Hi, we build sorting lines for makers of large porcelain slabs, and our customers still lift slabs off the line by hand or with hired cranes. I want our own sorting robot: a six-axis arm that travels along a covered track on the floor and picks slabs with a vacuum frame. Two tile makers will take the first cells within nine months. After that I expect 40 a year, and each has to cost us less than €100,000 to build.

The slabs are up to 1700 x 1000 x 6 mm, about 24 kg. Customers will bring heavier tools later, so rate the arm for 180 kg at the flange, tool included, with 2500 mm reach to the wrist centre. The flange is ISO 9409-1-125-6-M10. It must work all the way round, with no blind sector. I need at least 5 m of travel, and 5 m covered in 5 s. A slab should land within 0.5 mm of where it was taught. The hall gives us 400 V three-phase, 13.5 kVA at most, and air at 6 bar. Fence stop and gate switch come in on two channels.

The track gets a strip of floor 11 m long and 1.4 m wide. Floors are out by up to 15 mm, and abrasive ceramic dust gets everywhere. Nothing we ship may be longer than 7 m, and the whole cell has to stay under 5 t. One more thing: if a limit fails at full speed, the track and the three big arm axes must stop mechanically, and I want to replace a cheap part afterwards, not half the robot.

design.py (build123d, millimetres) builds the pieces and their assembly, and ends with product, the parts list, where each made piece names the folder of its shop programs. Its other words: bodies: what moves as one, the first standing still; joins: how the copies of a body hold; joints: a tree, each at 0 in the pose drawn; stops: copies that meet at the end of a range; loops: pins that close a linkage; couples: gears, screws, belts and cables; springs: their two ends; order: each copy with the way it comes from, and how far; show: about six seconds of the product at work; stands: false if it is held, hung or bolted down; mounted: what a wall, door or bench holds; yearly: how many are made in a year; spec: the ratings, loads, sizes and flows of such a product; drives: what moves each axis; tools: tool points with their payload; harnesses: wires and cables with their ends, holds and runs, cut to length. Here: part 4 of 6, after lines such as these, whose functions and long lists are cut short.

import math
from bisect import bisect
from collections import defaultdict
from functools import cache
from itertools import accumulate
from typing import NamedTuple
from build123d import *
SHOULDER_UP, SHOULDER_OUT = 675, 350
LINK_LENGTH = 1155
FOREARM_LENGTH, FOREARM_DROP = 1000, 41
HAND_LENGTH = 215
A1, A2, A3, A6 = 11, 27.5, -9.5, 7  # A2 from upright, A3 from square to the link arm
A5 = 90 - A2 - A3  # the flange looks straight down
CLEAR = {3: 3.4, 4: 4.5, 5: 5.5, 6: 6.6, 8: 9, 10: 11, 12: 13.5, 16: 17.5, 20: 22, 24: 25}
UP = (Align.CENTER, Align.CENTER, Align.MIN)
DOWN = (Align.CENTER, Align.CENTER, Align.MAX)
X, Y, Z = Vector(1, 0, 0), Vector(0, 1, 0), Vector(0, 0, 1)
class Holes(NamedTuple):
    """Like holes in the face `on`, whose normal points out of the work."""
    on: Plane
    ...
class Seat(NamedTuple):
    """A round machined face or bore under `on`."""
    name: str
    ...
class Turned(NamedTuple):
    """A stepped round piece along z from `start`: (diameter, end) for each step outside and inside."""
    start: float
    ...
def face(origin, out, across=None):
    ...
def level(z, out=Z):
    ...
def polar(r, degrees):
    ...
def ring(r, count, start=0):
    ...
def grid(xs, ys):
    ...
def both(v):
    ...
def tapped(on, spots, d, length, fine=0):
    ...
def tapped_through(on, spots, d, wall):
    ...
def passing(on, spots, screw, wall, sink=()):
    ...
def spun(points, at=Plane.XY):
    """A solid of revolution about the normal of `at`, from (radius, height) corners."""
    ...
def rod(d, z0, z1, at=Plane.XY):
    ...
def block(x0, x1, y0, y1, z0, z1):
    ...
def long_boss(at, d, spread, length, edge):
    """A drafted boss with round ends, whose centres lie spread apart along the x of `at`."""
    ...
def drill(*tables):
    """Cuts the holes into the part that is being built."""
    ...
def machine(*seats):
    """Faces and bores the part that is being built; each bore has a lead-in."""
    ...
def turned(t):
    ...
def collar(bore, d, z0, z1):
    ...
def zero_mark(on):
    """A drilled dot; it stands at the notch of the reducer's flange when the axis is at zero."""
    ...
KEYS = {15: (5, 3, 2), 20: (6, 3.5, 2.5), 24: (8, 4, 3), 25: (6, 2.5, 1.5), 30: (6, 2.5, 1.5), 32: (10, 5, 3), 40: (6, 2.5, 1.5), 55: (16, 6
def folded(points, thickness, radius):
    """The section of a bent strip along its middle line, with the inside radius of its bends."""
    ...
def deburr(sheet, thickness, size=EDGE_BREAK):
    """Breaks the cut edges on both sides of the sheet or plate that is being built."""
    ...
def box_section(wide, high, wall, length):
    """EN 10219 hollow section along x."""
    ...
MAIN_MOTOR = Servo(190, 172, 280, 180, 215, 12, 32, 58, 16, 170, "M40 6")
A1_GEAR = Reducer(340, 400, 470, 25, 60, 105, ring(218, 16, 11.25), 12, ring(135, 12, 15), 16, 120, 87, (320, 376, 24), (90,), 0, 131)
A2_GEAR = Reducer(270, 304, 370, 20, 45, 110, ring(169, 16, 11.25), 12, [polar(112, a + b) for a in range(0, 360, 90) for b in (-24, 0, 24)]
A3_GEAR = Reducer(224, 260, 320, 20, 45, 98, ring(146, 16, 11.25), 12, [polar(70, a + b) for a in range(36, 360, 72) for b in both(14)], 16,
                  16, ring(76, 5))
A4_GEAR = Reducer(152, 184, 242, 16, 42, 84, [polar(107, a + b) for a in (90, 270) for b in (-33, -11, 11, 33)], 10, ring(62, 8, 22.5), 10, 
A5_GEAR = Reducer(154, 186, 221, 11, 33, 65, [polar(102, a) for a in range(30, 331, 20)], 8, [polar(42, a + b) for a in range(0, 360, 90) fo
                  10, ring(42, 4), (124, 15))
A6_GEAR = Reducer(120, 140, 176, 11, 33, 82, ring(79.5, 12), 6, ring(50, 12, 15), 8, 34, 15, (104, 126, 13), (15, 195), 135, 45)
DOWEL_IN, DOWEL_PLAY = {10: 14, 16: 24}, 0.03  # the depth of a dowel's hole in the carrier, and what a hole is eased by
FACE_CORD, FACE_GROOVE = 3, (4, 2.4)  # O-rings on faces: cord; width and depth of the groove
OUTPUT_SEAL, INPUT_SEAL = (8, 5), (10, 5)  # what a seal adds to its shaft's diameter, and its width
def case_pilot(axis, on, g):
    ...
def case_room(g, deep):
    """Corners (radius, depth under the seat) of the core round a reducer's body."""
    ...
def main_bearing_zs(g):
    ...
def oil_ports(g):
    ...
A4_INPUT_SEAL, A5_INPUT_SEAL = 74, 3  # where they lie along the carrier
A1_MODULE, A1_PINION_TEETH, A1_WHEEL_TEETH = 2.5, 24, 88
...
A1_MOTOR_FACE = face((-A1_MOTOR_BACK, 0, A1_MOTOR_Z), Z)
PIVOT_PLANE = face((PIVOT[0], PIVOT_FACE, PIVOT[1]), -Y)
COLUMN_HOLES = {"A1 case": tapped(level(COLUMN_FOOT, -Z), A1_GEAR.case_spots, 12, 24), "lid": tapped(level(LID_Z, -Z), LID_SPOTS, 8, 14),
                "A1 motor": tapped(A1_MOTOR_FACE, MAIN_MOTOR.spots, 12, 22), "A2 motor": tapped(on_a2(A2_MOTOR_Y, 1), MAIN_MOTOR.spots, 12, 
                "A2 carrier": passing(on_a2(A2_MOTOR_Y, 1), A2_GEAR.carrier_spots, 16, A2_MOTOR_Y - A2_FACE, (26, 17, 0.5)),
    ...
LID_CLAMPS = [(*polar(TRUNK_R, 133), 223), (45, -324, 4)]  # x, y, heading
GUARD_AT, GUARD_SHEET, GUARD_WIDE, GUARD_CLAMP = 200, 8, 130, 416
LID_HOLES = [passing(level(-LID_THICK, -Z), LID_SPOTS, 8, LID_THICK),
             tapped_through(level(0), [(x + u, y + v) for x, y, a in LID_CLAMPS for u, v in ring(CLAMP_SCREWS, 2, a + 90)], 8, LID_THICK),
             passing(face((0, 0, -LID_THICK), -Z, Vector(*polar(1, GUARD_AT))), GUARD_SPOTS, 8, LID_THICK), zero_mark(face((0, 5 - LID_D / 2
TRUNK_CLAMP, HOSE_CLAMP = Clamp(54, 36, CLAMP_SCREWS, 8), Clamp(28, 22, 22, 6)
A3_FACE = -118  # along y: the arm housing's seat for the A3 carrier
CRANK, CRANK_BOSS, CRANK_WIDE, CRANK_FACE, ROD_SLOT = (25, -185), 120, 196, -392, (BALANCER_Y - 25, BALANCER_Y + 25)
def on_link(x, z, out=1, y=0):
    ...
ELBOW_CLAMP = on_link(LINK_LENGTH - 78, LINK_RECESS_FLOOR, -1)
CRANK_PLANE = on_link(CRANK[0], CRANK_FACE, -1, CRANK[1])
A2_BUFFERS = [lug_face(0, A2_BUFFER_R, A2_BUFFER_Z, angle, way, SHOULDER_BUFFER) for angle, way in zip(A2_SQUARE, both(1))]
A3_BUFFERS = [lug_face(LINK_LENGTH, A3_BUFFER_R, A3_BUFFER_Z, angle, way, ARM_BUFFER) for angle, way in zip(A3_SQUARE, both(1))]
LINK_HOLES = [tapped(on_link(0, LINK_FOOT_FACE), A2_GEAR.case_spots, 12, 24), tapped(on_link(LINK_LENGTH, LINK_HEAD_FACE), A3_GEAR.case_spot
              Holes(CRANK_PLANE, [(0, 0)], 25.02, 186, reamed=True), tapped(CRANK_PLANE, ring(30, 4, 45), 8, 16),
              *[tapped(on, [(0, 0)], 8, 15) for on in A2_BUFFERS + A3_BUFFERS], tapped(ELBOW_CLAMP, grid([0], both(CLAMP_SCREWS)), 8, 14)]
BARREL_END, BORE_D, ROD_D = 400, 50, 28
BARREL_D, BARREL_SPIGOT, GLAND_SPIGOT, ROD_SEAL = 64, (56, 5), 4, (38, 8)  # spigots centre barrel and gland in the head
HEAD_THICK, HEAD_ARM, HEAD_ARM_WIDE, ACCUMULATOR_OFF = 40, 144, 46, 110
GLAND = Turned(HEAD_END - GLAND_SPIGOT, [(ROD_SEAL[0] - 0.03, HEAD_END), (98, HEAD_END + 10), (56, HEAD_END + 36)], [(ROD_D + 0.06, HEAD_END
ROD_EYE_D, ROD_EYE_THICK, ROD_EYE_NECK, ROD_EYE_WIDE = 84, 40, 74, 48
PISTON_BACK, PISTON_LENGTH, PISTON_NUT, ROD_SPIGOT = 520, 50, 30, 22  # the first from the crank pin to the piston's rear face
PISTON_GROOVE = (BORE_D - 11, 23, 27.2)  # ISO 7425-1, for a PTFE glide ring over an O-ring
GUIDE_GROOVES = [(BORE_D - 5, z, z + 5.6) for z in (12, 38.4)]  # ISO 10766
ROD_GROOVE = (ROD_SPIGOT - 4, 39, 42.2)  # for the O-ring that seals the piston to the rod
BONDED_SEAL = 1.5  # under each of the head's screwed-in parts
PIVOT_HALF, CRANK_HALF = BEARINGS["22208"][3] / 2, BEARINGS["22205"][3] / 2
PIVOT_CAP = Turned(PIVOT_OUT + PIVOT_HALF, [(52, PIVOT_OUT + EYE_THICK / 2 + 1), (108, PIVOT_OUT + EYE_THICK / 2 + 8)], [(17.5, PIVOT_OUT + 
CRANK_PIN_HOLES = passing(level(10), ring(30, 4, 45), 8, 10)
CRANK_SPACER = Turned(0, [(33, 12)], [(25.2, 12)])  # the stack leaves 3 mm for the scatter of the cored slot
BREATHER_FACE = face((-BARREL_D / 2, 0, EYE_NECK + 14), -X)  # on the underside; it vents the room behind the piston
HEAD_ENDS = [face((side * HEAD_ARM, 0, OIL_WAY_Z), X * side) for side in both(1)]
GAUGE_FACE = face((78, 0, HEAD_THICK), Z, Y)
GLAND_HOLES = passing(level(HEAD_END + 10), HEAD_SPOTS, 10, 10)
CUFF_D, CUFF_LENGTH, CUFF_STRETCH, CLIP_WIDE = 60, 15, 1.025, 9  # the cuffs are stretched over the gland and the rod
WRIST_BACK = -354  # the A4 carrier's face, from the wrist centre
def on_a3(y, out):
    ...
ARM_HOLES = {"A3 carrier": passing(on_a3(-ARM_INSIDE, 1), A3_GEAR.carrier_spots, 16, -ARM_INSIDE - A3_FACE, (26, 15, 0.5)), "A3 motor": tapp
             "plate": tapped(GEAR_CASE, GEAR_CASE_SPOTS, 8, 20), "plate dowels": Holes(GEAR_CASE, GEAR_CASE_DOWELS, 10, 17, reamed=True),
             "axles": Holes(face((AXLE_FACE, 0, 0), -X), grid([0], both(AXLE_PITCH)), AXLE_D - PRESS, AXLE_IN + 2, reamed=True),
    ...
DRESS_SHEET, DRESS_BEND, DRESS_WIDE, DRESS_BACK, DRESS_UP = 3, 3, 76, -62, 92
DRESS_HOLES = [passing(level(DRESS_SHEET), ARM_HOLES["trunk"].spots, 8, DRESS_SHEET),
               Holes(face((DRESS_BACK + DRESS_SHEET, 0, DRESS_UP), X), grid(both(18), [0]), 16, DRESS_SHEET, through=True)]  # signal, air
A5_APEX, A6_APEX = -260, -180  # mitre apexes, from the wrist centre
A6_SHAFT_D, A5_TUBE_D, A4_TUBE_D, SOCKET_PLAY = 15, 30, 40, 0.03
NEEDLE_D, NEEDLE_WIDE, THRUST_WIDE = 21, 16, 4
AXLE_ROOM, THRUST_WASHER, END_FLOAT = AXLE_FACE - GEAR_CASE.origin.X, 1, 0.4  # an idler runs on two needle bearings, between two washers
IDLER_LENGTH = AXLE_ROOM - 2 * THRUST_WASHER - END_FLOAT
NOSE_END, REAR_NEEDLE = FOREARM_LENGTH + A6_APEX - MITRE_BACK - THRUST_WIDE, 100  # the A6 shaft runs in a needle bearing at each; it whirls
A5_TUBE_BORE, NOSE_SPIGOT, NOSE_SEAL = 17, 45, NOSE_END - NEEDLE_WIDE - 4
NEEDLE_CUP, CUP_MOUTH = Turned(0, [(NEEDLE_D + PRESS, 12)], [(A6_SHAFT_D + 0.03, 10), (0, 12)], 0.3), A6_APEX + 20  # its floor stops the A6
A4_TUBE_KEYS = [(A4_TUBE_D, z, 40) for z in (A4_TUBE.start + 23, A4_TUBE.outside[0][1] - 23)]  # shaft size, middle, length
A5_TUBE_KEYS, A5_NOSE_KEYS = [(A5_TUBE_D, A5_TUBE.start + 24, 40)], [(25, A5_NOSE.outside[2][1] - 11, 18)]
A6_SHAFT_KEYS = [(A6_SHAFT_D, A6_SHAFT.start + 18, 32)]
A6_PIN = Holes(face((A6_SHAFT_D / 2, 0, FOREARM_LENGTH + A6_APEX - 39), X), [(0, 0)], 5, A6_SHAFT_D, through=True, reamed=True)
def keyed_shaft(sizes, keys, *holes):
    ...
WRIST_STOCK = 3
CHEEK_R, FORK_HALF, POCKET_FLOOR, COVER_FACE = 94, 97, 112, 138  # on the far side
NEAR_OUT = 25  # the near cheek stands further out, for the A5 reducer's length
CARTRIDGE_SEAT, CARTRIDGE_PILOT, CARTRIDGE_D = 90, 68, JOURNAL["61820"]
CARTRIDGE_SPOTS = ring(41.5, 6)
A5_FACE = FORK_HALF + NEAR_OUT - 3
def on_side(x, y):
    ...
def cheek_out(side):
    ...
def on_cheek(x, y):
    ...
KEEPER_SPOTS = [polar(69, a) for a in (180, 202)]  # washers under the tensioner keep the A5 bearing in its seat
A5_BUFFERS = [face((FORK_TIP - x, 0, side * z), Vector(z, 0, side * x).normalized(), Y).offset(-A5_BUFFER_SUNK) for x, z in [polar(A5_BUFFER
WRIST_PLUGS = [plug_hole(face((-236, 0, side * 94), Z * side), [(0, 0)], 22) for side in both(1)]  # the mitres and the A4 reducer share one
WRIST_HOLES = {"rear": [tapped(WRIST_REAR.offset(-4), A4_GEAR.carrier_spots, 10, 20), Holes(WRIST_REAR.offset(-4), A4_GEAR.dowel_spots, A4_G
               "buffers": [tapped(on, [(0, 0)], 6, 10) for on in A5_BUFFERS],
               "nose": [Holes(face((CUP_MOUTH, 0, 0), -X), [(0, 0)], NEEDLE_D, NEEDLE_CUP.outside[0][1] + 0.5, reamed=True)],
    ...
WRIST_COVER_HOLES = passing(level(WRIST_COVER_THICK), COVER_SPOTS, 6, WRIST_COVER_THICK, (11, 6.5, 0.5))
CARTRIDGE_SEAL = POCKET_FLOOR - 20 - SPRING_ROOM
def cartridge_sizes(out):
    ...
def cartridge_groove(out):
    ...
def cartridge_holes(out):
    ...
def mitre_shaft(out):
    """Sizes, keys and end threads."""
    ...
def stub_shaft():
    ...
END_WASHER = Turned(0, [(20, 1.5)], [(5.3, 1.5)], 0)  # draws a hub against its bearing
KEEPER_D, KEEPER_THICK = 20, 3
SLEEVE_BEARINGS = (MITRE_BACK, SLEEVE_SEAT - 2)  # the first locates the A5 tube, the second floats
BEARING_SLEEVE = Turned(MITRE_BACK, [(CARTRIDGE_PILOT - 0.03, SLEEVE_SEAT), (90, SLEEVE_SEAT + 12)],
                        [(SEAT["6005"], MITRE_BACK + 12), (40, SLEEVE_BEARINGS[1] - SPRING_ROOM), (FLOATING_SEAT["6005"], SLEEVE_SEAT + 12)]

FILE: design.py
BEARING_SPACER = Turned(MITRE_BACK + 12, [(31, SLEEVE_BEARINGS[1])], [(25.1, SLEEVE_BEARINGS[1])], 0.3)


def make_keeper_washer():
    with BuildPart() as washer:
        Cylinder(KEEPER_D / 2, KEEPER_THICK, align=DOWN)
        CounterSinkHole(CLEAR[4] / 2, SUNK_HEAD[4][0] / 2, counter_sink_angle=90)
    return washer.part


def bearing_cartridge(out):
    d, z0, z1 = cartridge_groove(out)
    with BuildPart() as cartridge:
        add(turned(cartridge_sizes(out)))
        add(collar(d, CARTRIDGE_D, z0, z1), mode=Mode.SUBTRACT)
        drill(cartridge_holes(out))
    return cartridge.part


def make_bearing_cartridge():
    return bearing_cartridge(0)


def make_long_cartridge():
    return bearing_cartridge(NEAR_OUT)


def make_mitre_shaft():
    return keyed_shaft(*mitre_shaft(0))


def make_long_mitre_shaft():
    return keyed_shaft(*mitre_shaft(NEAR_OUT))


def make_a5_stub_shaft():
    return keyed_shaft(*stub_shaft())


def make_bearing_sleeve():
    return turned(BEARING_SLEEVE)


def make_bearing_spacer():
    return turned(BEARING_SPACER)


# ================================================================ swing housing and flange; x runs along A6 from the wrist centre
SWING_R, SWING_RING, HAND_D = 90, 113, 178
A6_FACE = HAND_LENGTH - 16
SWING_NOSE = face((A6_FACE - A6_GEAR.seat, 0, 0), X)
A5_CASE_SEAT = A5_FACE - A5_GEAR.seat
SWING_SEATS = {
    "near": [Seat("A5 CASE FACE", on_side(0, -A5_CASE_SEAT), 2 * SWING_RING + 4, cored=A5_GEAR.case - 8), case_pilot("A5", on_side(0, -A5_CASE_SEAT), A5_GEAR)],
    "far": [Seat("JOURNAL FACE", on_side(0, CARTRIDGE_SEAT), 116, cored=60), Seat("JOURNAL PILOT", on_side(0, CARTRIDGE_SEAT), CARTRIDGE_PILOT, 26, 60, 1)],
    "front": [Seat("NOSE", SWING_NOSE, HAND_D + 4, cored=132), case_pilot("A6", SWING_NOSE, A6_GEAR),
              Seat("CARTRIDGE FACE", face((CARTRIDGE_SEAT, 0, 0), X), 108, cored=60, above=4), Seat("CARTRIDGE PILOT", face((CARTRIDGE_SEAT, 0, 0), X), CARTRIDGE_PILOT, 26, 60, 1)]}
SWING_HOLES = {"near": [tapped(on_side(0, -A5_CASE_SEAT), A5_GEAR.case_spots, A5_GEAR.case_screw, 16)], "far": [tapped(on_side(0, CARTRIDGE_SEAT), CARTRIDGE_SPOTS, 6, 13)],
               "front": [tapped(SWING_NOSE, A6_GEAR.case_spots, 6, 15), tapped(face((CARTRIDGE_SEAT, 0, 0), X), CARTRIDGE_SPOTS, 6, 13)]}


HAND_PAD, HOSE_POST = on_side(149, 92), (30, 60, 60)  # it holds the hose clear of the wrist's cheek
HAND_PAD_HOLES = tapped(HAND_PAD, HOSE_CLAMP.holes.spots, 6, 14)
HOSE_POST_HOLES = [passing(level(HOSE_POST[2]), HOSE_CLAMP.holes.spots, 6, HOSE_POST[2], (11, 12, 0.5)),
                   tapped(face((HOSE_POST[0] / 2, 0, HOSE_POST[2] / 2), X), HOSE_CLAMP.holes.spots, 6, 14)]


def make_hose_post():
    with BuildPart() as post:
        Box(*HOSE_POST, align=UP)
        drill(*HOSE_POST_HOLES)
    return post.part


@cache
def swing_skin():
    with BuildPart() as skin:
        add(spun([(0, -A5_CASE_SEAT - WRIST_STOCK), (SWING_RING - 1, -A5_CASE_SEAT - WRIST_STOCK), (SWING_RING + 0.5, -48), (SWING_RING - 8, -37), (SWING_R + 2, -30), (SWING_R + 3, 0), (SWING_R, 70),
                  (SWING_R - 14, CARTRIDGE_SEAT - 2), (56, CARTRIDGE_SEAT - 1), (55, CARTRIDGE_SEAT + WRIST_STOCK), (0, CARTRIDGE_SEAT + WRIST_STOCK)], face((0, 0, 0), Y, -X)))
        add(spun([(0, 20), (HAND_D / 2 - 12, 20), (HAND_D / 2, 96), (HAND_D / 2, SWING_NOSE.origin.X + WRIST_STOCK), (0, SWING_NOSE.origin.X + WRIST_STOCK)], face((0, 0, 0), X, Z)))
        add(long_boss(face(HAND_PAD.origin, Y, Z), 30, 38, 16, 1))
    return skin.part


@cache
def swing_rooms():
    with BuildPart() as room:
        add(spun([(0, -120), (A5_GEAR.case / 2 - 3, -120), *[(r, deep - A5_CASE_SEAT) for r, deep in case_room(A5_GEAR, 38)], (66, 38 - A5_CASE_SEAT), (66, 54), (54, 66),
                  (31, 66), (31, 120), (0, 120)], face((0, 0, 0), Y, -X)))
        nose, floor = SWING_NOSE.origin.X, CARTRIDGE_SEAT + WRIST_STOCK
        add(spun([(0, 40), (36, 40), (36, 66), (31, 68), (31, floor), *[(r, nose - deep) for r, deep in case_room(A6_GEAR, nose - floor)[::-1]], (A6_GEAR.case / 2 - 3, 200), (0, 200)], Plane.YZ))
        add(block(80, 104, -72, 38 - A5_CASE_SEAT, -33, 33))  # the A5 and A6 reducers and the mitres share one oil bath
    return [room.part]


def make_swing_housing():
    with BuildPart() as swing:
        add(swing_skin())
        add(swing_rooms(), mode=Mode.SUBTRACT)
        machine(*(s for seats in SWING_SEATS.values() for s in seats))
        drill(*(h for holes in SWING_HOLES.values() for h in holes), HAND_PAD_HOLES)
    return swing.part


# ISO 9409-1-125-6-M10; z = 0 is the tool face
TOOL_FLANGE = Turned(-19, [(160, 0)], [(A6_GEAR.carrier + 0.08, -16), (0, -8), (80, 0)], 0.8)  # its web shuts the oil in
TOOL_SPOTS, TOOL_DOWEL = ring(62.5, 6, 30), [(62.5, 0)]
A6_MARK = zero_mark(face((*polar(80, 270 - A6_GEAR.notch), -14), Vector(*polar(1, 270 - A6_GEAR.notch)), Z))
TOOL_FLANGE_HOLES = [passing(level(0), A6_GEAR.carrier_spots, 8, 16, (14, 8.5, 0.5)), tapped_through(level(0), TOOL_SPOTS, 10, 19), Holes(level(0), TOOL_DOWEL, 10, 10, reamed=True)]


def make_tool_flange():
    with BuildPart() as flange:
        add(turned(TOOL_FLANGE))
        drill(*TOOL_FLANGE_HOLES, A6_MARK)
    return flange.part


# ================================================================ gripper; its origin is the tool face, z is up
FRAME_TUBE, FRAME_LENGTH, FRAME_HALF, FRAME_TOP = (40, 60, 4), 1360, 280, -116
FRAME_BOTTOM, FRAME_INSIDE = FRAME_TOP - FRAME_TUBE[1], FRAME_HALF - FRAME_TUBE[0] / 2
BEARER_Y, CUP_YS = 280, [310 * k for k in range(-2, 3)]
YOKE_SHEET, YOKE_WIDE, YOKE_BEND = 10, 200, 14
YOKE_LINE = [(side * y, z - YOKE_SHEET / 2) for side in both(1) for y, z in ((BEARER_Y + 12, FRAME_TOP + YOKE_SHEET), (205, FRAME_TOP + YOKE_SHEET), (115, 0))[::-side]]
YOKE_HOLES = [passing(level(-YOKE_SHEET, -Z), TOOL_SPOTS, 10, YOKE_SHEET), Holes(level(0), TOOL_DOWEL, 10.03, YOKE_SHEET, through=True, reamed=True),
              Holes(level(0), [(0, 0)], 25, YOKE_SHEET, through=True, reamed=True)]
YOKE_TIE = tapped_through(face((0, -252, FRAME_TOP + YOKE_SHEET), Z), [(0, 0)], 6, YOKE_SHEET)
SPIGOT = Turned(-9, [(25.04, 0), (79.96, 7)], edge=1)
TERMINAL, TERMINAL_Y, TERMINAL_SPOTS, EJECTOR_X = (38, 110, 70), 175, grid([0], both(66)), 150
SIDE_TUBE_HOLES = [Holes(level(FRAME_TUBE[1] / 2), [(FRAME_LENGTH / 2 + y, 0) for y in CUP_YS], 16.5, FRAME_TUBE[1], through=True),
                   tapped_through(level(FRAME_TUBE[1] / 2), [(FRAME_LENGTH / 2 + TERMINAL_Y + y, 0) for _, y in TERMINAL_SPOTS], 4, FRAME_TUBE[2])]
AREA_GRIPPER, AREA_SPOTS = (440, 120, 56), grid(both(200), [0])
SLAB, SLAB_TOP = (1000, 1700, 6), -266
CUP_D = 90
EJECTOR, EJECTOR_SPOTS = (76, 40, 64), grid(both(28), [0])
BEARER_HOLES = [passing(level(FRAME_TUBE[2] - FRAME_TUBE[1] / 2), [(FRAME_INSIDE + x, 0) for x, _ in AREA_SPOTS], 8, FRAME_TUBE[2]),
                tapped_through(level(FRAME_TUBE[1] / 2), [(FRAME_INSIDE + side * EJECTOR_X + x, 0) for side in both(1) for x, _ in EJECTOR_SPOTS], 4, FRAME_TUBE[2]),
                Holes(level(FRAME_TUBE[1] / 2), [(FRAME_INSIDE + x, 0) for x, _ in AREA_SPOTS], 15, FRAME_TUBE[2], through=True)]  # for the key


def make_frame_side():
    with BuildPart() as tube:
        add(box_section(*FRAME_TUBE, FRAME_LENGTH))
        drill(*SIDE_TUBE_HOLES)
    return tube.part


END_VENT = Holes(level(-FRAME_TUBE[1] / 2, -Z), [(FRAME_INSIDE, 0)], 5, FRAME_TUBE[2], through=True)


def make_frame_end():
    with BuildPart() as tube:
        add(box_section(*FRAME_TUBE, 2 * FRAME_INSIDE))
        drill(END_VENT)
    return tube.part


def make_frame_bearer():
    with BuildPart() as tube:
        add(box_section(*FRAME_TUBE, 2 * FRAME_INSIDE))
        drill(*BEARER_HOLES)
    return tube.part


def make_gripper_yoke():
    with BuildPart() as yoke:
        extrude(Plane.YZ * folded(YOKE_LINE, YOKE_SHEET, YOKE_BEND), YOKE_WIDE / 2, both=True)
        deburr(yoke, YOKE_SHEET)
        drill(*YOKE_HOLES, YOKE_TIE)
    return yoke.part


def make_centring_spigot():
    return turned(SPIGOT)


def make_tube_plug():
    wide, high, wall = FRAME_TUBE
    with BuildPart() as plug:
        with BuildSketch(Plane.YZ):
            RectangleRounded(wide, high, 2 * wall)
        extrude(amount=-4)
        with BuildSketch(Plane.YZ):
            RectangleRounded(wide - 2 * wall, high - 2 * wall, wall)
        extrude(amount=14)
    return plug.part


STEM_TOP, CUP_HIGH = FRAME_TOP + 22, 18


def make_cup_stem():
    """A sprung level compensator: threaded sleeve, collar, spring, and a push-in fitting on top."""
    with BuildPart() as stem:
        add(turned(Turned(SLAB_TOP + CUP_HIGH - 8, [(12, SLAB_TOP + CUP_HIGH), (20, SLAB_TOP + CUP_HIGH + 8), (17, FRAME_BOTTOM - 8), (16, FRAME_TOP + 13), (13, STEM_TOP)])))
        add(hexagon(27, FRAME_BOTTOM - 8, FRAME_BOTTOM))
        Hole(3)
    return stem.part


def make_suction_cup():
    return spun([(CUP_D / 2, 0), (CUP_D / 2, 2), (18, 9), (14, CUP_HIGH), (6, CUP_HIGH), (6, 6), (18, 5), (CUP_D / 2 - 6, 0)])


CUP_PORTS = [(x, y, EJECTOR[2] + 10) for x, y in ((12, -9), (16, 9), (0, 9), (-16, 9), (-12, -9))]  # vacuum, upward
BAR_PORTS = [(0, 0, EJECTOR[2] + 10)]
EJECTOR_FEEDS = [(0, -EJECTOR[1] / 2 - 10, z) for z in (50, 24)]  # signal, air
TERMINAL_INLETS = [(0, y, TERMINAL[2] + 10) for y in (22, 44)]  # signal, air
TERMINAL_OUTLETS = [[(-TERMINAL[0] / 2 - 10, y, z) for y in (-39, -13, 13, 39)] for z in (50, 24)]


def make_valve_terminal():
    with BuildPart() as terminal:
        Box(*TERMINAL, align=UP)
        Box(TERMINAL[0] - 10, TERMINAL[1] + 42, 8, align=UP)
        add([rod(14, -10, 0, face(port, Z)) for port in TERMINAL_INLETS] + [rod(14, -10, 0, face(port, -X)) for row in TERMINAL_OUTLETS for port in row])
        drill(passing(level(8), TERMINAL_SPOTS, 4, 8))
    return terminal.part

def ejector(ports):
    """A compact ejector with its valves, check valve, filter and vacuum switch."""
    with BuildPart() as unit:
        Box(EJECTOR[0], EJECTOR[1] - 10, 8, align=UP)
        Box(EJECTOR[0] - 30, *EJECTOR[1:], align=UP)
        add([rod(13, -10, 0, face(port, Z)) for port in ports])
        add([rod(14, -10, 0, face(port, -Y)) for port in EJECTOR_FEEDS])
        drill(passing(level(8), EJECTOR_SPOTS, 4, 8))
    return unit.part


AREA_HOLES = tapped(level(0), AREA_SPOTS, 8, 14)
AREA_PORT = (-EJECTOR_X + 20, 46, 12)


def make_area_gripper():
    with BuildPart() as bar:
        Box(*AREA_GRIPPER, align=DOWN)
        fillet(bar.edges().filter_by(Axis.Z), 8)
        add(block(*both(AREA_GRIPPER[0] / 2 - 35), *both(AREA_GRIPPER[1] / 2 - 5), 20 - AREA_GRIPPER[2], -5), mode=Mode.SUBTRACT)
        add(rod(13, -12, 0, face(AREA_PORT, Z)))
        drill(AREA_HOLES)
    return bar.part


def make_slab():
    with BuildPart() as slab:
        Box(*SLAB, align=DOWN)
    return slab.part


# ================================================================ where each copy stands, and the order of assembly
PLACES, BODIES, JOINS = defaultdict(list), defaultdict(list), []
WORLD = Location()


def put(piece, body, place):
    PLACES[piece].append(place)
    BODIES[body].append(name := f"{piece}-{len(PLACES[piece])}")
    return name


def point(frame, *p):
    return [round(v, 3) for v in (frame * Pos(*p)).position]


def way(frame, v=Z):
    return [round(c, 6) for c in (frame * Pos(v)).position - frame.position]


def step(copies, frame=WORLD, side=Z, travel=60):
    return {"put": [copies] if isinstance(copies, str) else copies, "from": way(frame, side), "travel": travel}


def fit(piece, body, place, side=Z, travel=60):
    """One copy, brought in from a side of its own frame."""
    return step(put(piece, body, place), place, side, travel)


def last(piece):
    return f"{piece}-{len(PLACES[piece])}"


def place_of(copy):
    piece, _, number = copy.rpartition("-")
    return PLACES[piece][int(number) - 1]


def join(a, b, how):
    JOINS.append([a, b, how])


def group(name, steps, frame=WORLD, side=Z, travel=200):
    return [{"group": name, "steps": [{"put": steps[0]["put"]}, *steps[1:]]}, step("@" + name, frame, side, travel)]


def screws(piece, body, frame, holes, lift=0, travel=None):
    """A screw in each of the holes, its head on their face, in their counterbore, or lift above the face."""
    # All screws, and the threads of the piston rod, are set with thread locker, which is listed as no join
    on, z = frame * holes.on.location, lift - (holes.sink[1] if holes.sink else 0)
    return step([put(piece, body, on * Pos(*spot, z)) for spot in holes.spots], on, Z, travel or int(piece.rpartition("x")[2]) + 5)


def screws_from_aside(piece, body, frame, holes, lift, travel, aside):
    """Screws under an overhang: each half of the pattern comes in from its own side."""
    on = frame * holes.on.location
    return [{"put": screws(piece, body, frame, holes._replace(spots=[s for s in holes.spots if s[1] * side > 0]), lift)["put"], "path": [way(on, Z * travel), way(on, Y * side * aside)]} for side in both(1)]


def together(steps):
    """Like steps as one."""
    return {**steps[0], "put": [name for s in steps for name in s["put"]]}


def pressed(piece, body, place, into, side=Z, travel=60):
    pressing = fit(piece, body, place, side, travel)
    join(last(piece), into, "press")
    return pressing


def driven(piece, body, into, holes, proud):
    """An m6 dowel in each of the reamed holes of a copy, its end proud of their face."""
    length = int(piece.rpartition("x")[2])
    return together([pressed(piece, body, place_of(into) * holes.on.location * Pos(*spot, proud - length), into, travel=length + 5) for spot in holes.spots])


def bearing(kind, place, shaft, shaft_body, housing, housing_body, side=Z, travel=60):
    """housing is None where the outer ring floats, and shaft where the inner ring is a push fit."""
    rings = [put(f"Bearing {kind} inner", shaft_body, place), put(f"Bearing {kind} outer", housing_body, place)]
    if shaft:
        join(rings[0], shaft, "press")
    if housing:
        join(rings[1], housing, "press")
    return step(rings, place, side, travel)


def motor(name, m, place, body, rotor_body, turn=0, travel=90):
    return step([put(name, body, place), put(name + " rotor", rotor_body, place * Rot(0, 0, turn)), put(name + " brake", body, place),
                 put(name + " resolver", body, place * Pos(0, 0, m.length - 42))], place, Z, travel)


def reducer(axis, g, carrier, case, crank, side=Z, crank_name="crank", travel=150, seals=(), more=()):
    """carrier, case and crank are (body, place); further seals (piece, body, place); more: what is fitted to it on the bench."""
    parts = [put(f"{axis} reducer case", *case), put(f"{axis} reducer carrier", *carrier), put(f"{axis} reducer {crank_name}", *crank),
             *[put(f"{axis} main bearing", case[0], case[1] * Pos(0, 0, z)) for z in main_bearing_zs(g)],
             put(f"{axis} output seal", case[0], case[1] * Pos(0, 0, g.gap)), put(f"{axis} case O ring", case[0], case[1] * Pos(0, 0, g.seat + 4.5)),
             put(f"{axis} carrier O ring", carrier[0], carrier[1] * Pos(0, 0, FACE_GROOVE[1] / 2)), *[put(*seal) for seal in seals]]
    return group(f"{axis} reducer", [step(parts), *[fit("Oil plug M10", case[0], case[1] * port.on.location, travel=20) for port in oil_ports(g)], *more], case[1], side, travel)


def dowels(piece, g, carrier, body):
    return together([pressed(piece, body, place_of(carrier) * Pos(*spot, DOWEL_IN[g.dowel] - int(piece.rpartition("x")[2])), carrier, -Z) for spot in g.dowel_spots])


def clamp(c, body, place, engaged=13):
    piece, screw = "Trunk clamp" if c is TRUNK_CLAMP else "Hose clamp", f"Screw M{c.screw}x{c.high - c.holes.sink[1] + engaged:g}"
    return [fit(piece, body, place), screws(screw, body, place, c.holes)]


def tie_mounts(body, places):
    return [s for at in places for s in (fit("Tie mount", body, at), fit("Button screw M6x12", body, at * Pos(0, 0, MOUNT_FLOOR)))]


def side_frame(x, side, y, z):
    """On the near (-1) or far side of the track, with its +y toward the middle."""
    return Pos(x, side * y, z) * Rot(0, 0, 90 + 90 * side)


def bed_section(long):
    (start, length), size, toward = beam_span(long), "Long" if long else "Short", 1 if long else -1
    xs = [SPLICE_X + toward * s for s in foot_stations(LONG_BED if long else SHORT_BED)]
    middle = (BEAM_BOTTOM + BEAM_TOP) / 2
    beams = {side: put(f"{size} beam", "bed", Pos(start + length * (side < 0), side * BEAM_Y, middle) * Rot(0, 0, 90 - 90 * side)) for side in both(1)}
    members = [put("Cross member", "bed", Pos(x, -BEAM_INSIDE, CROSS_TOP - CROSS_MEMBER[1] / 2) * Rot(0, 0, 90)) for x in xs]
    steps = [step(beams[1]), step(members, WORLD, -Y), step(beams[-1], WORLD, -Y)]
    for side, beam in beams.items():
        added = [fit("Splice plate", "bed", face((x, side * BEAM_Y, middle), X * out, Y * out).location) for x, out in ((start, -1), (start + length, 1))]
        added.append(together([fit("Foot", "bed", Pos(x, side * BEAM_FACE, FOOT_Z) * Rot(0, 0, 90 * side), X) for x in xs]))
        added.append(together([fit("Cover bracket", "bed", side_frame(x, side, COVER_Y, COVER_TOP)) for x in BRACKET_XS if (x >= SPLICE_X) == long]))
        for name in members + together(added)["put"]:
            join(name, beam, "weld")  # MAG fillet welds
        if long:  # the first bracket stands on the splice plate too
            join(added[-1]["put"][0], added[0]["put"][0], "weld")
        steps += added
    stop = face((stop_face(long), STOP_Y, BUFFER_Z), -X * toward, Z).location
    steps.append(fit("Stop plate", "bed", stop * Pos(0, 0, -STOP_THICK)))
    join(last("Stop plate"), members[xs.index(STOP_XS[long])], "weld")
    if not long:
        steps.append(earth_stud(members[0], "bed", Pos(xs[0] - 45, -220, CROSS_TOP) * Rot(0, 0, 180)))
    seats = []
    for side, beam in beams.items():
        seat, at = f"{size} {'rail' if side > 0 else 'rack'} seat", Pos(start, side * RAIL_SEAT_Y, BEAM_TOP + SEAT_BED)
        seats += [{"put": [put(f"{size} seat bed", "bed", place_of(beam))], "in_place": "poured"}, fit(seat, "bed", at), screws("Screw M8x45", "bed", at, seat_screws(long, side))]
        for name in (beam, last(seat)):
            join(last(f"{size} seat bed"), name, "glue")
    feet = [Pos(x, side * (BEAM_FACE + FOOT_BOLTS_OUT), 0) for x in xs for side in both(1)]
    studs = [foot * Pos(x, 0, 0) for foot in feet for x in FOOT_STUDS]
    return [step([put("Floor plate", "bed", foot) for foot in feet]), step([put("Stud M16x110", "bed", stud * Pos(0, 0, 111)) for stud in studs]),
            step([put("Nut M16", "bed", stud * Pos(0, 0, FOOT_Z - HEXAGON[16][2])) for stud in studs], travel=80), *group(f"{size.lower()} bed section", steps, travel=520),
            step([put("Nut M16", "bed", stud * Pos(0, 0, FOOT_Z + FOOT_WALL)) for stud in studs]),
            step([put("Bolt M20x90", "bed", foot * Pos(0, 0, FLOOR_PLATE[2] + 90)) for foot in feet], travel=70),
            fit("Track buffer", "bed", stop, travel=BUFFER_BACK + 10), screws("Screw M10x30", "bed", stop, BUFFER_HOLES, travel=BUFFER_OUT)], seats


COVER_XS = [SPLICE_X + k * COVER_LENGTH for k in (-1, 0, 1, 2)]
BRACKET_XS = [x + s for x in COVER_XS for s in COVER_STATIONS]
STOP_XS = (SPLICE_X - foot_stations(SHORT_BED)[-1], SPLICE_X + foot_stations(LONG_BED)[-3])  # the cross members that carry the stops


def stop_face(long):
    return STOP_XS[long] - (CROSS_MEMBER[0] / 2 + STOP_THICK) * (1 if long else -1)


TRAVEL = (stop_face(False) + BUFFER_OUT - DECK_X[0], stop_face(True) - BUFFER_OUT - DECK_X[1])
DECK = Pos(0, 0, DECK_TOP - DECK_THICK)
DRIVE = DECK * DECK_SEAT.location * Pos(DRIVE_X, DRIVE_Y)
DECK_MOUNTS = [Pos(*spot, DECK_TOP) for spot in DECK_HOLES[3].spots]
CHAIN_FOOT = Pos(TROUGH_XS[1] + CHAIN_FOOT_X, TRAY_Y, CROSS_TOP + TRAY_SHEET)
TOW = Pos(TOW_X, TRAY_Y, DECK_TOP)
CHAIN_HEAD = TOW * Pos(TOW_REACH, 0, TOW_HIGH)
CABINET = Pos(CABINET_X[0], 0, DECK_TOP)
PENDANT_AT = CABINET * Pos(-2, PENDANT_Y, 653) * Rot(0, PENDANT_TILT, 0)


def build_track():
    (short, short_seats), (long, long_seats) = bed_section(False), bed_section(True)
    steps = short + long
    splices = [face((SPLICE_X + SPLICE_PLATE[2], side * BEAM_Y, (BEAM_BOTTOM + BEAM_TOP) / 2), X).location * Pos(*spot) for side in both(1) for spot in SPLICE_SPOTS]
    steps.append(together([fit("Bolt M16x60", "bed", at, travel=62) for at in splices]))
    steps.append(together([fit("Nut M16", "bed", at * Pos(0, 0, -2 * SPLICE_PLATE[2] - HEXAGON[16][2]), -Z, 22) for at in splices]))
    steps += [driven("Dowel 16x40", "bed", plate, SPLICE_DOWELS._replace(spots=[outer]), 20) for plate, outer in zip(("Splice plate-2", "Splice plate-4"), SPLICE_DOWELS.spots)]
    steps += short_seats + long_seats
    steps += [driven("Dowel 10x30", "bed", f"{size} {kind} seat-1", rail_seat_holes(size == "Long", side)[0], DATUM_PIN_OUT) for size in ("Short", "Long") for kind, side in (("rack", -1), ("rail", 1))]
    rails = [Pos(x, y, RAIL_Z) for x in RAIL_XS for y in both(RAIL_Y)]
    steps += [fit("Rail", "bed", at) for at in rails] + [together([screws("Screw M12x45", "bed", at, RAIL_SCREWS) for at in rails]), together([fit("Rail strip", "bed", at) for at in rails[:2]])]
    for k in range(len(rails)):
        join(f"Rail strip-{k % 2 + 1}", f"Rail-{k + 1}", "clamp")
    rack = Pos(RACK_START, RACK_Y, RAIL_Z)
    steps += [fit("Rack", "bed", rack), screws("Screw M10x50", "bed", rack, RACK_HOLES)]
    troughs = [Pos(x, TRAY_Y, CROSS_TOP) for x in TROUGH_XS[:-1]]
    anchor = [fit("Chain trough", "bed", troughs[1]), fit("Chain end", "bed", CHAIN_FOOT), screws("Screw M8x20", "bed", CHAIN_FOOT, CHAIN_END_HOLES),
              together([fit("Nut M8", "bed", CHAIN_FOOT * Pos(*spot, -TRAY_SHEET - HEXAGON[8][2]), -Z) for spot in CHAIN_END_HOLES.spots])]
    glide = [fit("Glide trough", "bed", troughs[0]), together([fit("Glide bar", "bed", troughs[0] * Pos(0, y, TRAY_SHEET)) for y in both(GLIDE_Y)]),
             screws("Button screw M6x16", "bed", troughs[0], GLIDE_SCREWS)]
    return steps + [*group("chain trough", anchor, travel=340), *group("glide trough", glide, travel=340), fit("End trough", "bed", troughs[2], travel=340),
                    together([screws("Button screw M6x10", "bed", at, trough_holes(k)[0]) for k, at in enumerate(troughs)])]


def meshing(x, teeth):
    """The turn at which a pinion that stands at x meshes with the rack."""
    pitch = RACK_MODULE * math.pi
    return Rot(0, 0, -90 - 360 / teeth * ((x - RACK_START) % pitch / pitch - 0.5))


def deck_plates():
    steps = []
    for k, (x, y, _, _) in enumerate(DECK_WINDOWS):
        at = DECK * Pos(x, y, -TRAY_SHEET)
        steps += [fit(DECK_PLATES[k], "carriage", at, -Z), screws("Button screw M6x10", "carriage", at, deck_plate_screws(k))]
    return steps


def build_carriage():
    lube, jack = DECK * Pos(*LUBE_AT), Pos(DRIVE_X, JACK_Y, DECK_TOP)
    felt = [put("Felt pinion axle", "carriage", lube), put("Felt pinion", "felt pinion", lube * meshing(LUBE_AT[0], LUBE_TEETH))]
    steps = [fit("Guide block", "carriage", Pos(x, y, RAIL_Z), -X, x - RAIL_START + 100) for x in BLOCK_XS[::-1] for y in both(RAIL_Y)]
    steps += group("carriage", [fit("Carriage deck", "carriage", DECK), earth_stud("Carriage deck-1", "carriage", Pos(-640, RISER_Y, DECK_TOP) * Rot(0, 0, -90)),
                                driven("Dowel 16x40", "carriage", "Carriage deck-1", RISER_DOWELS, 18),
                                *[fit(piece, "carriage", DECK * DECK_SEAT.location * Pos(0, y)) for piece, y in zip(("Near riser", "Far riser"), both(RISER_Y))],
                                screws("Screw M16x65", "carriage", DECK, RISER_SCREWS), driven("Dowel 10x30", "carriage", "Carriage deck-1", BLOCK_PINS, DATUM_PIN_OUT), step(felt, WORLD, -Z), *deck_plates()])
    steps.append(screws("Screw M12x55", "carriage", DECK, DECK_HOLES[0]))
    shaft, jack_face = DRIVE * meshing(DRIVE_X, PINION_TEETH), jack * JACK_HOLES[1].on.location
    jack_out = DRIVE_Y + GEARBOX_SIDE / 2 + JACK_SCREW - jack_face.position.Y
    gearbox = [put("Track gearbox", "carriage", DRIVE), put("Track gearbox output", "track pinion", shaft), put("Track gearbox sun", "track rotor", DRIVE)]
    steps += group("track drive", [step(gearbox), fit("Track pinion", "track pinion", shaft * Pos(0, 0, -PINION_DOWN), -Z)])
    join("Track pinion-1", gearbox[1], "press")
    return steps + [screws("Screw M12x35", "carriage", DECK, DECK_HOLES[1], GEARBOX_FLANGE),
                    *group("jack", [fit("Jack block", "carriage", jack), together([fit("Nut M8", "carriage", jack_face * Pos(*spot)) for spot in JACK_HOLES[1].spots]),
                                    screws(f"Bolt M8x{JACK_SCREW}", "carriage", jack, JACK_HOLES[1], jack_out)]), screws("Screw M10x45", "carriage", jack, JACK_HOLES[0]),
                    fit("Tow bracket", "carriage", TOW), screws("Screw M10x25", "carriage", TOW, TOW_HOLES[0]),
                    fit("Chain end", "carriage", CHAIN_HEAD), screws("Screw M8x16", "carriage", CHAIN_HEAD, CHAIN_END_HOLES),
                    {"put": [put(f"{run} chain run", body, CHAIN_HEAD * Pos(0, 0, CHAIN_END_HIGH / 2)) for run, body in (("Lower", "bed"), ("Upper", "carriage"))], "in_place": "opened"},
                    *tie_mounts("carriage", DECK_MOUNTS)]


BASE = Pos(0, 0, SEAT_HEIGHT)
DRAG = BASE * DRAG_SEAT.location
COLUMN = BASE * Pos(0, 0, SHOULDER_UP) * Rot(0, 0, A1)
SHOULDER = COLUMN * Pos(SHOULDER_OUT, 0, 0) * Rot(0, A2, 0)
LINK = SHOULDER * face((0, 0, 0), Y, Z).location
ARM = SHOULDER * Pos(0, 0, LINK_LENGTH) * Rot(0, A3, 0) * Pos(0, 0, -FOREARM_DROP)
SHAFTS = ARM * Plane.YZ.location
DRESS = ARM * ARM_HOLES["trunk"].on.location
DRESS_SOCKETS = [DRESS * DRESS_HOLES[1].on.location * Pos(*spot, -DRESS_SHEET) for spot in DRESS_HOLES[1].spots]
WRIST = ARM * Pos(FOREARM_LENGTH, 0, 0)
HAND = WRIST * Rot(0, A5, 0)
GRIPPER = Pos((HAND * Pos(HAND_LENGTH, 0, 0)).position) * Rot(0, 0, A1 - A6)
FLANGE = GRIPPER * Rot(180, 0, 0)
LID = COLUMN * Pos(0, 0, LID_Z)
JUNCTION = BASE * BASE_HOLES["box"].on.location
PANEL = JUNCTION * Pos(0, 0, lid_height(JUNCTION_BOX, JUNCTION_PANEL)) * Rot(0, 180, 0)
RESOLVERS = COLUMN * COLUMN_HOLES["resolver box"].on.location
PIVOT_POINT, CRANK_POINT = (COLUMN * Pos(PIVOT[0], BALANCER_Y, PIVOT[1])).position, (LINK * Pos(*CRANK, BALANCER_Y)).position
BALANCER_LENGTH = (CRANK_POINT - PIVOT_POINT).length
CYLINDER_EYE = Plane(PIVOT_POINT, x_dir=CRANK_POINT - PIVOT_POINT, z_dir=(COLUMN * Pos(-Y)).position - COLUMN.position).location
CYLINDER = CYLINDER_EYE * Plane.YZ.location
PISTON_AT = BALANCER_LENGTH - PISTON_BACK
BELLOWS_FROM, BELLOWS_TO = GLAND.outside[-1][1] - CUFF_LENGTH, BALANCER_LENGTH - ROD_EYE_NECK - CUFF_LENGTH


def base_with_stop():
    slider = [fit("Stop slider", "drag stop", DRAG)]
    for at in (DRAG * h.on.location for h in DRAG_SLIDER_HOLES):
        slider += [fit("Crush tube", "drag stop", at), screws("Screw M8x16", "drag stop", at, CRUSH_TUBE_HOLE, travel=100), pressed("Stop pad", "drag stop", at, last("Crush tube"))]
    return [fit("Base", "carriage", BASE), *group("stop slider", slider), fit("Stop housing", "carriage", DRAG, travel=110),
            driven("Hardened dowel 16x60", "carriage", "Base-1", BASE_HOLES["stop dowels"], 30), screws("Screw M16x90", "carriage", BASE, BASE_HOLES["stop"], DRAG_HOUSING[2])]


def build_pedestal():
    """Column, A1 reducer and base are bolted together upside down, then set on the carriage."""
    gear, guard, tube = COLUMN * Pos(0, 0, BASE_TOP - SHOULDER_UP), LID * Rot(0, 0, GUARD_AT), BASE * Pos(0, 0, BASE_ROOF + 2)
    steps = [fit("Column", "column", COLUMN), fit("Seal 85x100", "column", COLUMN * Pos(0, 0, COLUMN_CEILING + 9) * Rot(180, 0, 0), travel=120),
             *reducer("A1", A1_GEAR, ("carriage", BASE * Pos(0, 0, BASE_TOP)), ("column", gear), ("A1 centre gear", gear), -Z, "centre gear"),
             screws("Screw M12x55", "column", COLUMN, COLUMN_HOLES["A1 case"], A1_GEAR.seat - A1_GEAR.gap),
             fit("Drum lid", "column", LID, -Z, 200), screws("Screw M8x25", "column", LID, LID_HOLES[0]),
             *group("conduit guard", [fit("Conduit guard", "column", guard), *clamp(TRUNK_CLAMP, "column", guard * Pos(GUARD_CLAMP, 0, GUARD_SHEET) * Rot(0, 0, 90), GUARD_SHEET)], guard, X),
             screws("Screw M8x25", "column", LID, LID_HOLES[2]),
             *group("base", base_with_stop(), BASE, -Z), screws("Screw M16x55", "carriage", BASE, BASE_HOLES["carrier"], travel=240),
             fit("Guard tube O ring", "carriage", tube * Pos(0, 0, FACE_GROOVE[1] / 2), -Z, 200), fit("Guard tube", "carriage", tube, -Z, 400), screws("Screw M6x20", "carriage", tube, GUARD_TUBE_HOLES, travel=200)]
    join("Seal 85x100-1", "Column-1", "press")
    pins = [put("Dowel 20x50", "carriage", BASE * Pos(0, y, -26)) for y in both(BASE_PIN_Y)]
    for name, bar in zip(pins, ("Near riser-1", "Far riser-1")):
        join(name, bar, "press")
    steps = [step(pins), *group("pedestal", steps), *screws_from_aside("Bolt M24x70", "carriage", BASE, BASE_HOLES["bolts"], 0, 80, 200)]
    seat, turn = COLUMN * A1_MOTOR_FACE.location * Rot(0, 0, 90), 180 / A1_PINION_TEETH
    steps += group("A1 motor", [motor("Main motor", MAIN_MOTOR, seat, "column", "A1 rotor", turn), fit("A1 pinion", "A1 rotor", seat * Rot(0, 0, turn), -Z)], travel=480)
    join("A1 pinion-1", "Main motor rotor-1", "press")
    steps += [screws("Screw M12x35", "column", COLUMN, COLUMN_HOLES["A1 motor"], MAIN_MOTOR.plate, 360), fit("Oil plug M16", "column", COLUMN * COLUMN_HOLES["oil"].on.location, travel=420)]
    for x, y, heading in LID_CLAMPS:
        steps += clamp(TRUNK_CLAMP, "column", LID * Pos(x, y, 0) * Rot(0, 0, heading))
    return steps + tie_mounts("column", [COLUMN * COLUMN_HOLES["tie"].on.location])


def main_drive(axis, seat, body):
    """The motor, with the input shaft pressed onto its keyed shaft."""
    rotor = f"{axis} rotor"
    steps = [motor("Main motor", MAIN_MOTOR, seat, body, rotor), fit(f"{axis} input shaft", rotor, seat, -Z)]
    join(f"{axis} input shaft-1", last("Main motor rotor"), "press")
    return group(f"{axis} motor", steps, seat, travel=400)


def build_link_arm():
    carrier, seat = COLUMN * on_a2(A2_FACE, -1).location, COLUMN * on_a2(A2_MOTOR_Y, 1).location * Rot(0, 0, 180)
    elbow = ARM * on_a3(A3_FACE, -1).location
    steps = [fit("Link arm", "link arm", LINK),
             *reducer("A2", A2_GEAR, ("column", carrier), ("link arm", LINK * on_link(0, A2_FACE, -1).location), ("A2 rotor", carrier * Rot(0, 0, 180)), -Z),
             screws("Screw M12x45", "link arm", LINK, LINK_HOLES[0], A2_GEAR.seat - A2_GEAR.gap),
             *reducer("A3", A3_GEAR, ("arm", elbow), ("link arm", LINK * on_link(LINK_LENGTH, A3_FACE, -1).location), ("A3 rotor", elbow), -Z),
             screws("Screw M12x45", "link arm", LINK, LINK_HOLES[1], A3_GEAR.seat - A3_GEAR.gap)]
    for piece, seats in (("Shoulder buffer", A2_BUFFERS), ("Arm buffer", A3_BUFFERS)):
        for on in seats:
            steps += [fit(piece, "link arm", LINK * on.location, travel=25), screws("Screw M8x16", "link arm", LINK * on.location, CRUSH_TUBE_HOLE, travel=70)]
    steps += clamp(TRUNK_CLAMP, "link arm", LINK * ELBOW_CLAMP.location)
    seal = fit("Seal 50x72", "column", seat * Pos(0, 0, -8) * Rot(180, 0, 0), -Z, 220)
    join("Seal 50x72-1", "Column-1", "press")
    return [seal, driven("Dowel 6x36", "column", "Column-1", COLUMN_HOLES["index"], 24), *group("link arm", steps, COLUMN, -Y), screws("Screw M16x65", "column", COLUMN, COLUMN_HOLES["A2 carrier"], travel=280),
            *main_drive("A2", seat, "column"), screws("Screw M12x35", "column", COLUMN, COLUMN_HOLES["A2 motor"], MAIN_MOTOR.plate, 320)]

def build_counterbalance():
    head, piston, pivot = CYLINDER * Pos(0, 0, BARREL_END), CYLINDER * Pos(0, 0, PISTON_AT), COLUMN * PIVOT_PLANE.location
    eye, crank = CYLINDER_EYE * Pos(BALANCER_LENGTH, 0, 0) * Rot(0, 0, 180), LINK * CRANK_PLANE.location
    ports = [(18, "Accumulator", head * Pos(x, 0, 0) * Rot(180, 0, 0)) for x in both(ACCUMULATOR_OFF)]
    ports += [(12, piece, head * on.location * Rot(0, 0, -90)) for piece, on in zip(("Oil plug M12", "Fill valve", "Pressure gauge"), (*HEAD_ENDS, GAUGE_FACE))]
    cuffs = [("Bellows", "cylinder", CYLINDER * Pos(0, 0, BELLOWS_FROM), -Z), ("Bellows cuff", "piston", CYLINDER * Pos(0, 0, BELLOWS_TO), Z)]
    bellows = [step([put(*cuff[:3]) for cuff in cuffs]), *[fit("Bellows clip", body, at * Pos(0, 0, CUFF_LENGTH / 2), side, 20) for _, body, at, side in cuffs]]
    plunger = [fit("Piston rod", "piston", piston), fit("Rod O ring", "piston", piston * Pos(0, 0, sum(ROD_GROOVE[1:]) / 2), -Z), fit("Piston", "piston", piston, -Z),
               fit("Piston O ring", "piston", piston * Pos(0, 0, sum(PISTON_GROOVE[1:]) / 2), -Z),
               {"put": [put("Piston seal", "piston", piston), *[put("Guide ring", "piston", piston * Pos(0, 0, z)) for _, z, _ in GUIDE_GROOVES]], "in_place": "opened"}]  # spread over a cone
    steps = [fit("Cylinder eye", "cylinder", CYLINDER_EYE), fit("Cylinder barrel", "cylinder", CYLINDER), *group("piston", plunger, CYLINDER, travel=300),
             fit("Barrel O ring", "cylinder", head * Pos(0, 0, FACE_GROOVE[1] / 2)), fit("Cylinder head", "cylinder", head, travel=260),
             fit("Rod seal", "cylinder", head * Pos(0, 0, HEAD_THICK - GLAND_SPIGOT) * Rot(180, 0, 0), -Z, 220),
             fit("Rod gland", "cylinder", CYLINDER, travel=220), screws("Screw M10x70", "cylinder", CYLINDER, GLAND_HOLES),
             *[s for d, piece, at in ports for s in (fit(f"Bonded seal M{d}", "cylinder", at, travel=20), fit(piece, "cylinder", at * Pos(0, 0, BONDED_SEAL), travel=20))],
             fit("Breather", "cylinder", CYLINDER * BREATHER_FACE.location, travel=20), *group("bellows", bellows, CYLINDER, travel=180), fit("Rod eye", "piston", eye, -X),
             bearing("22205", eye * Pos(0, 0, -CRANK_HALF), None, "link arm", "Rod eye-1", "piston"),
             fit("Crank spacer", "link arm", eye * Pos(0, 0, CRANK_HALF)), fit("Crank spacer", "link arm", eye * Pos(0, 0, -CRANK_HALF - CRANK_SPACER.outside[0][1]), -Z)]
    join("Cylinder barrel-1", "Cylinder eye-1", "weld")
    join("Pivot pin-1", "Column-1", "press")
    for k, (cuff, seat) in enumerate((("Bellows-1", "Rod gland-1"), ("Bellows cuff-1", "Piston rod-1")), 1):
        join(cuff, seat, "press")
        join(f"Bellows clip-{k}", cuff, "clamp")
    return [*group("counterbalance", steps, CYLINDER, -Z, 110),
            fit("Crank pin", "link arm", crank, travel=200), screws("Screw M8x20", "link arm", crank, CRANK_PIN_HOLES), fit("Pivot pin", "column", pivot, travel=170),
            bearing("22208", CYLINDER_EYE * Pos(0, 0, -PIVOT_HALF), "Pivot pin-1", "column", "Cylinder eye-1", "cylinder"),
            fit("Pivot cap", "column", pivot), fit("Screw M16x40", "column", pivot * Pos(0, 0, PIVOT_CAP.inside[0][1]))]


def end_screw(body, place):
    return [fit("End washer", body, place), fit("Button screw M5x10", body, place * Pos(0, 0, END_WASHER.outside[0][1]))]


def keys(body, frame, seats):
    return together([fit(f"Key {KEYS[d][0]}x{length} for {d}", body, frame * Pos(0, 0, middle), X) for d, middle, length in seats])


def cartridge(name, place, body, turn, out=0, sealed=True):
    """A mitre gear on its shaft and two bearings, built on the bench and screwed in as one."""
    spin = place * Rot(0, 0, turn)
    sleeve, shaft = put("Long cartridge" if out else "Bearing cartridge", body, place), put("Long mitre shaft" if out else "Mitre shaft", name, spin)
    steps = [step(sleeve)]
    if sealed:
        steps += [pressed("Seal 25x35", body, place * level(CARTRIDGE_SEAL + 7 + out, -Z).location, sleeve, -Z), fit("Cartridge O ring", body, place * Pos(0, 0, sum(cartridge_groove(out)[1:]) / 2), -Z, 80)]
    outboard = place * Pos(0, 0, POCKET_FLOOR - 12 + out)  # beyond a seal the oil doesn't reach it, and it has its own grease
    steps += [bearing("6004", place * Pos(0, 0, MITRE_BACK), shaft, name, sleeve, body, -Z), step(shaft, place, travel=100 + out),
              fit("Wave spring 42", body, outboard), bearing("6004 2RS" if sealed else "6004", outboard, shaft, name, None, body),
              fit("Shim 15x22", name, spin, -Z), keys(name, spin, mitre_shaft(out)[1]), pressed("Mitre gear", name, spin, shaft, -Z), *end_screw(name, spin * level(MITRE_FRONT, -Z).location)]
    return [*group(name, steps, place, travel=160), screws("Screw M6x25", body, place, cartridge_holes(out), travel=90)], shaft


def belt_stage(piece, side, rear, front, bench=()):
    """rear and front are (shaft, body, place). A front shaft that is built on the bench takes its pulley there, and goes into the warmed cheek."""
    middle = Pos(0, 0, (PULLEY_FROM + PULLEY_TO) / 2 + cheek_out(side))
    cover, idler = WRIST * on_cheek(0, side * COVER_FACE).location, WRIST * on_cheek(0, side * POCKET_FLOOR).location * Pos(*IDLER_AT[side])
    driving, following = pressed("Pulley", rear[1], rear[2] * middle * Rot(180, 0, 0), rear[0], -Z), pressed("Pulley", front[1], front[2] * middle, front[0])
    return [driving, fit(piece, "wrist", WRIST * face((0, 0, 0), Y * side).location * middle), *(group(front[1], [*bench, following], front[2]) if bench else [following]),
            *[s for _, body, place in (rear, front) for s in end_screw(body, place * Pos(0, 0, PULLEY_TO + cheek_out(side)))],
            fit("Belt tensioner", "wrist", idler), screws("Screw M8x30", "wrist", idler, IDLER_SCREW),
            fit("Wrist cover" if side < 0 else "Far wrist cover", "wrist", cover), screws("Screw M6x20", "wrist", cover, WRIST_COVER_HOLES)]


def drive_shafts():
    """The three shafts are built up from the front, with the A4 reducer threaded on."""
    gear, apex = WRIST * face((WRIST_BACK, 0, 0), -X).location, WRIST * face((A5_APEX, 0, 0), -X).location
    front, rear = [bearing("6005", apex * Pos(0, 0, z), "A5 nose-1", "A5 tube", housing, "wrist", -Z, 160) for z, housing in zip(SLEEVE_BEARINGS, ("Bearing sleeve-1", None))]
    seals = [("A4 output seal", "arm", gear * level(A4_GEAR.length, -Z).location), ("A4 input seal", "wrist", gear * level(A4_INPUT_SEAL + INPUT_SEAL[1], -Z).location),
             ("A4 bore seal", "A4 tube", gear * level(5.05, -Z).location)]
    tube = group("A4 tube", [pressed("A4 tube", "A4 tube", SHAFTS, "A4 reducer crank-1"), keys("A4 tube", SHAFTS, A4_TUBE_KEYS)], SHAFTS, -Z, 100)
    return [fit("A5 tube", "A5 tube", SHAFTS), pressed("Needle bearing", "A5 tube", SHAFTS * Pos(0, 0, REAR_NEEDLE), "A5 tube-1", -Z, 250), pressed("A5 nose", "A5 tube", SHAFTS, "A5 tube-1"),
            pressed("Seal 15x21", "A5 tube", SHAFTS * Pos(0, 0, NOSE_SEAL), "A5 nose-1"), pressed("Needle bearing", "A5 tube", SHAFTS * Pos(0, 0, NOSE_END - NEEDLE_WIDE - 0.5), "A5 nose-1"),
            rear, fit("Wave spring 47", "wrist", apex * Pos(0, 0, SLEEVE_BEARINGS[1]), -Z, 160), fit("Bearing spacer", "A5 tube", apex, -Z, 160), fit("Bearing sleeve", "wrist", apex, -Z, 160), front,
            fit("Shim 25x35", "A5 tube", apex, -Z, 120), keys("A5 tube", SHAFTS, A5_NOSE_KEYS), pressed("Tube mitre gear", "A5 tube", apex, "A5 nose-1", -Z, 120),
            fit("A6 shaft", "A6 shaft", SHAFTS, travel=950), fit("Thrust bearing", "A6 shaft", SHAFTS * Pos(0, 0, NOSE_END), travel=120),
            *[fit(piece, "A6 shaft", WRIST * face((A6_APEX, 0, 0), -X).location, -Z, 100) for piece in ("Shim 15x22", "Pinned mitre gear")],
            driven("Dowel 5x40", "A6 shaft", "A6 shaft-1", A6_PIN, (40 - A6_SHAFT_D) / 2),
            *reducer("A4", A4_GEAR, ("wrist", gear), ("arm", gear), ("A4 tube", gear), travel=820, seals=seals, more=tube), dowels("Dowel 10x30", A4_GEAR, "A4 reducer carrier-1", "wrist"),
            keys("A5 tube", SHAFTS, A5_TUBE_KEYS), keys("A6 shaft", SHAFTS, A6_SHAFT_KEYS)]


def build_wrist():
    half = 180 / MITRE_TEETH
    across = lambda frame, x, side: frame * face((x, 0, 0), Y * side).location
    a5, a6, stub = WRIST * face((0, -A5_FACE, 0), Y).location, HAND * face((A6_FACE, 0, 0), -X).location, across(WRIST, 0, -1)
    hand = [fit("Swing housing", "hand", HAND), *cartridge("A6 input", HAND * Plane.YZ.location, "hand", 0, sealed=False)[0],
            *reducer("A6", A6_GEAR, ("flange", GRIPPER * Pos(0, 0, HAND_LENGTH - A6_FACE)), ("hand", a6), ("A6 input", a6), -Z),
            screws("Screw M6x35", "hand", HAND, SWING_HOLES["front"][0], A6_GEAR.seat - A6_GEAR.gap),
            fit("Tool flange", "flange", FLANGE), screws("Screw M8x20", "flange", FLANGE, TOOL_FLANGE_HOLES[0]),
            *reducer("A5", A5_GEAR, ("wrist", a5), ("hand", HAND * face((0, -A5_FACE, 0), Y).location), ("A5 stub", a5), -Z, seals=[("A5 input seal", "wrist", a5 * Pos(0, 0, A5_INPUT_SEAL))]),
            screws("Screw M8x35", "hand", HAND, SWING_HOLES["near"][0], A5_GEAR.seat - A5_GEAR.gap)]
    steps = [fit("Wrist body", "wrist", WRIST), *[fit("Wrist buffer", "wrist", WRIST * on.location, travel=25) for on in A5_BUFFERS],
             pressed("Needle cup", "wrist", WRIST * face((CUP_MOUTH, 0, 0), X).location, "Wrist body-1", -Z, 240),
             *group("drive shafts", drive_shafts(), WRIST, -X, 260), *screws_from_aside("Screw M10x100", "wrist", WRIST, WRIST_HOLES["rear"][0], A4_GEAR.length - 1, 110, 120),
             *group("hand", hand, WRIST, X, 320), screws("Screw M10x25", "wrist", WRIST, WRIST_HOLES["near"][2]), dowels("Pull dowel 10x30", A5_GEAR, "A5 reducer carrier-1", "wrist")]
    # The stub's outer ring is set with anaerobic retaining compound, which holds it when the warm cheek lets go of its fit
    bench = [fit("A5 stub shaft", "A5 stub", stub), keys("A5 stub", stub, stub_shaft()[1]),
             bearing("6004 2RS", stub * Pos(0, 0, POCKET_FLOOR + NEAR_OUT - 12), "A5 stub shaft-1", "A5 stub", "Wrist body-1", "wrist")]
    shafts = {}
    for name, place, body, out in (("A6 pivot", across(HAND, 0, 1), "hand", 0), ("A5 cross", across(WRIST, A5_APEX, -1), "wrist", NEAR_OUT), ("A6 cross", across(WRIST, A6_APEX, 1), "wrist", 0)):
        added, shaft = cartridge(name, place, body, half, out)
        steps += added
        shafts[name] = (shaft, name, place * Rot(0, 0, half))
    steps.append(bearing("61820", across(WRIST, 0, 1) * Pos(0, 0, POCKET_FLOOR - 13), "Bearing cartridge-2", "hand", "Wrist body-1", "wrist"))
    steps += [fit(piece, "wrist", across(WRIST, 0, 1) * Pos(*spot, POCKET_FLOOR + KEEPER_THICK)) for spot in KEEPER_SPOTS for piece in ("Keeper washer", "Countersunk screw M4x12")]
    steps += [fit("Oil plug M16", "wrist", WRIST * plug.on.location) for plug in WRIST_PLUGS]
    return steps + belt_stage("A5 belt", -1, shafts["A5 cross"], ("A5 stub shaft-1", "A5 stub", stub), bench) + belt_stage("A6 belt", 1, shafts["A6 cross"], shafts["A6 pivot"])


def idler(axis, on, out):
    """The axle is pressed into the partition; out is 1 if the teeth lie at that end."""
    seat, body = ARM * on.location, f"{axis} idler"
    gear = seat * level(AXLE_ROOM / 2, Z * out).offset(-IDLER_LENGTH / 2).location * Rot(0, 0, -90)
    steps = [fit("Wrist idler", body, gear), *[pressed("Idler bearing", body, gear * Pos(0, 0, z), last("Wrist idler"), side) for z, side in ((1, -Z), (IDLER_LENGTH - NEEDLE_WIDE - 1, Z))]]
    return [pressed("Idler axle", "arm", seat, "Arm housing-1"), fit("Thrust washer", "arm", seat, travel=80), *group(body, steps, seat),
            fit("Thrust washer", "arm", seat * Pos(0, 0, AXLE_ROOM - THRUST_WASHER))]
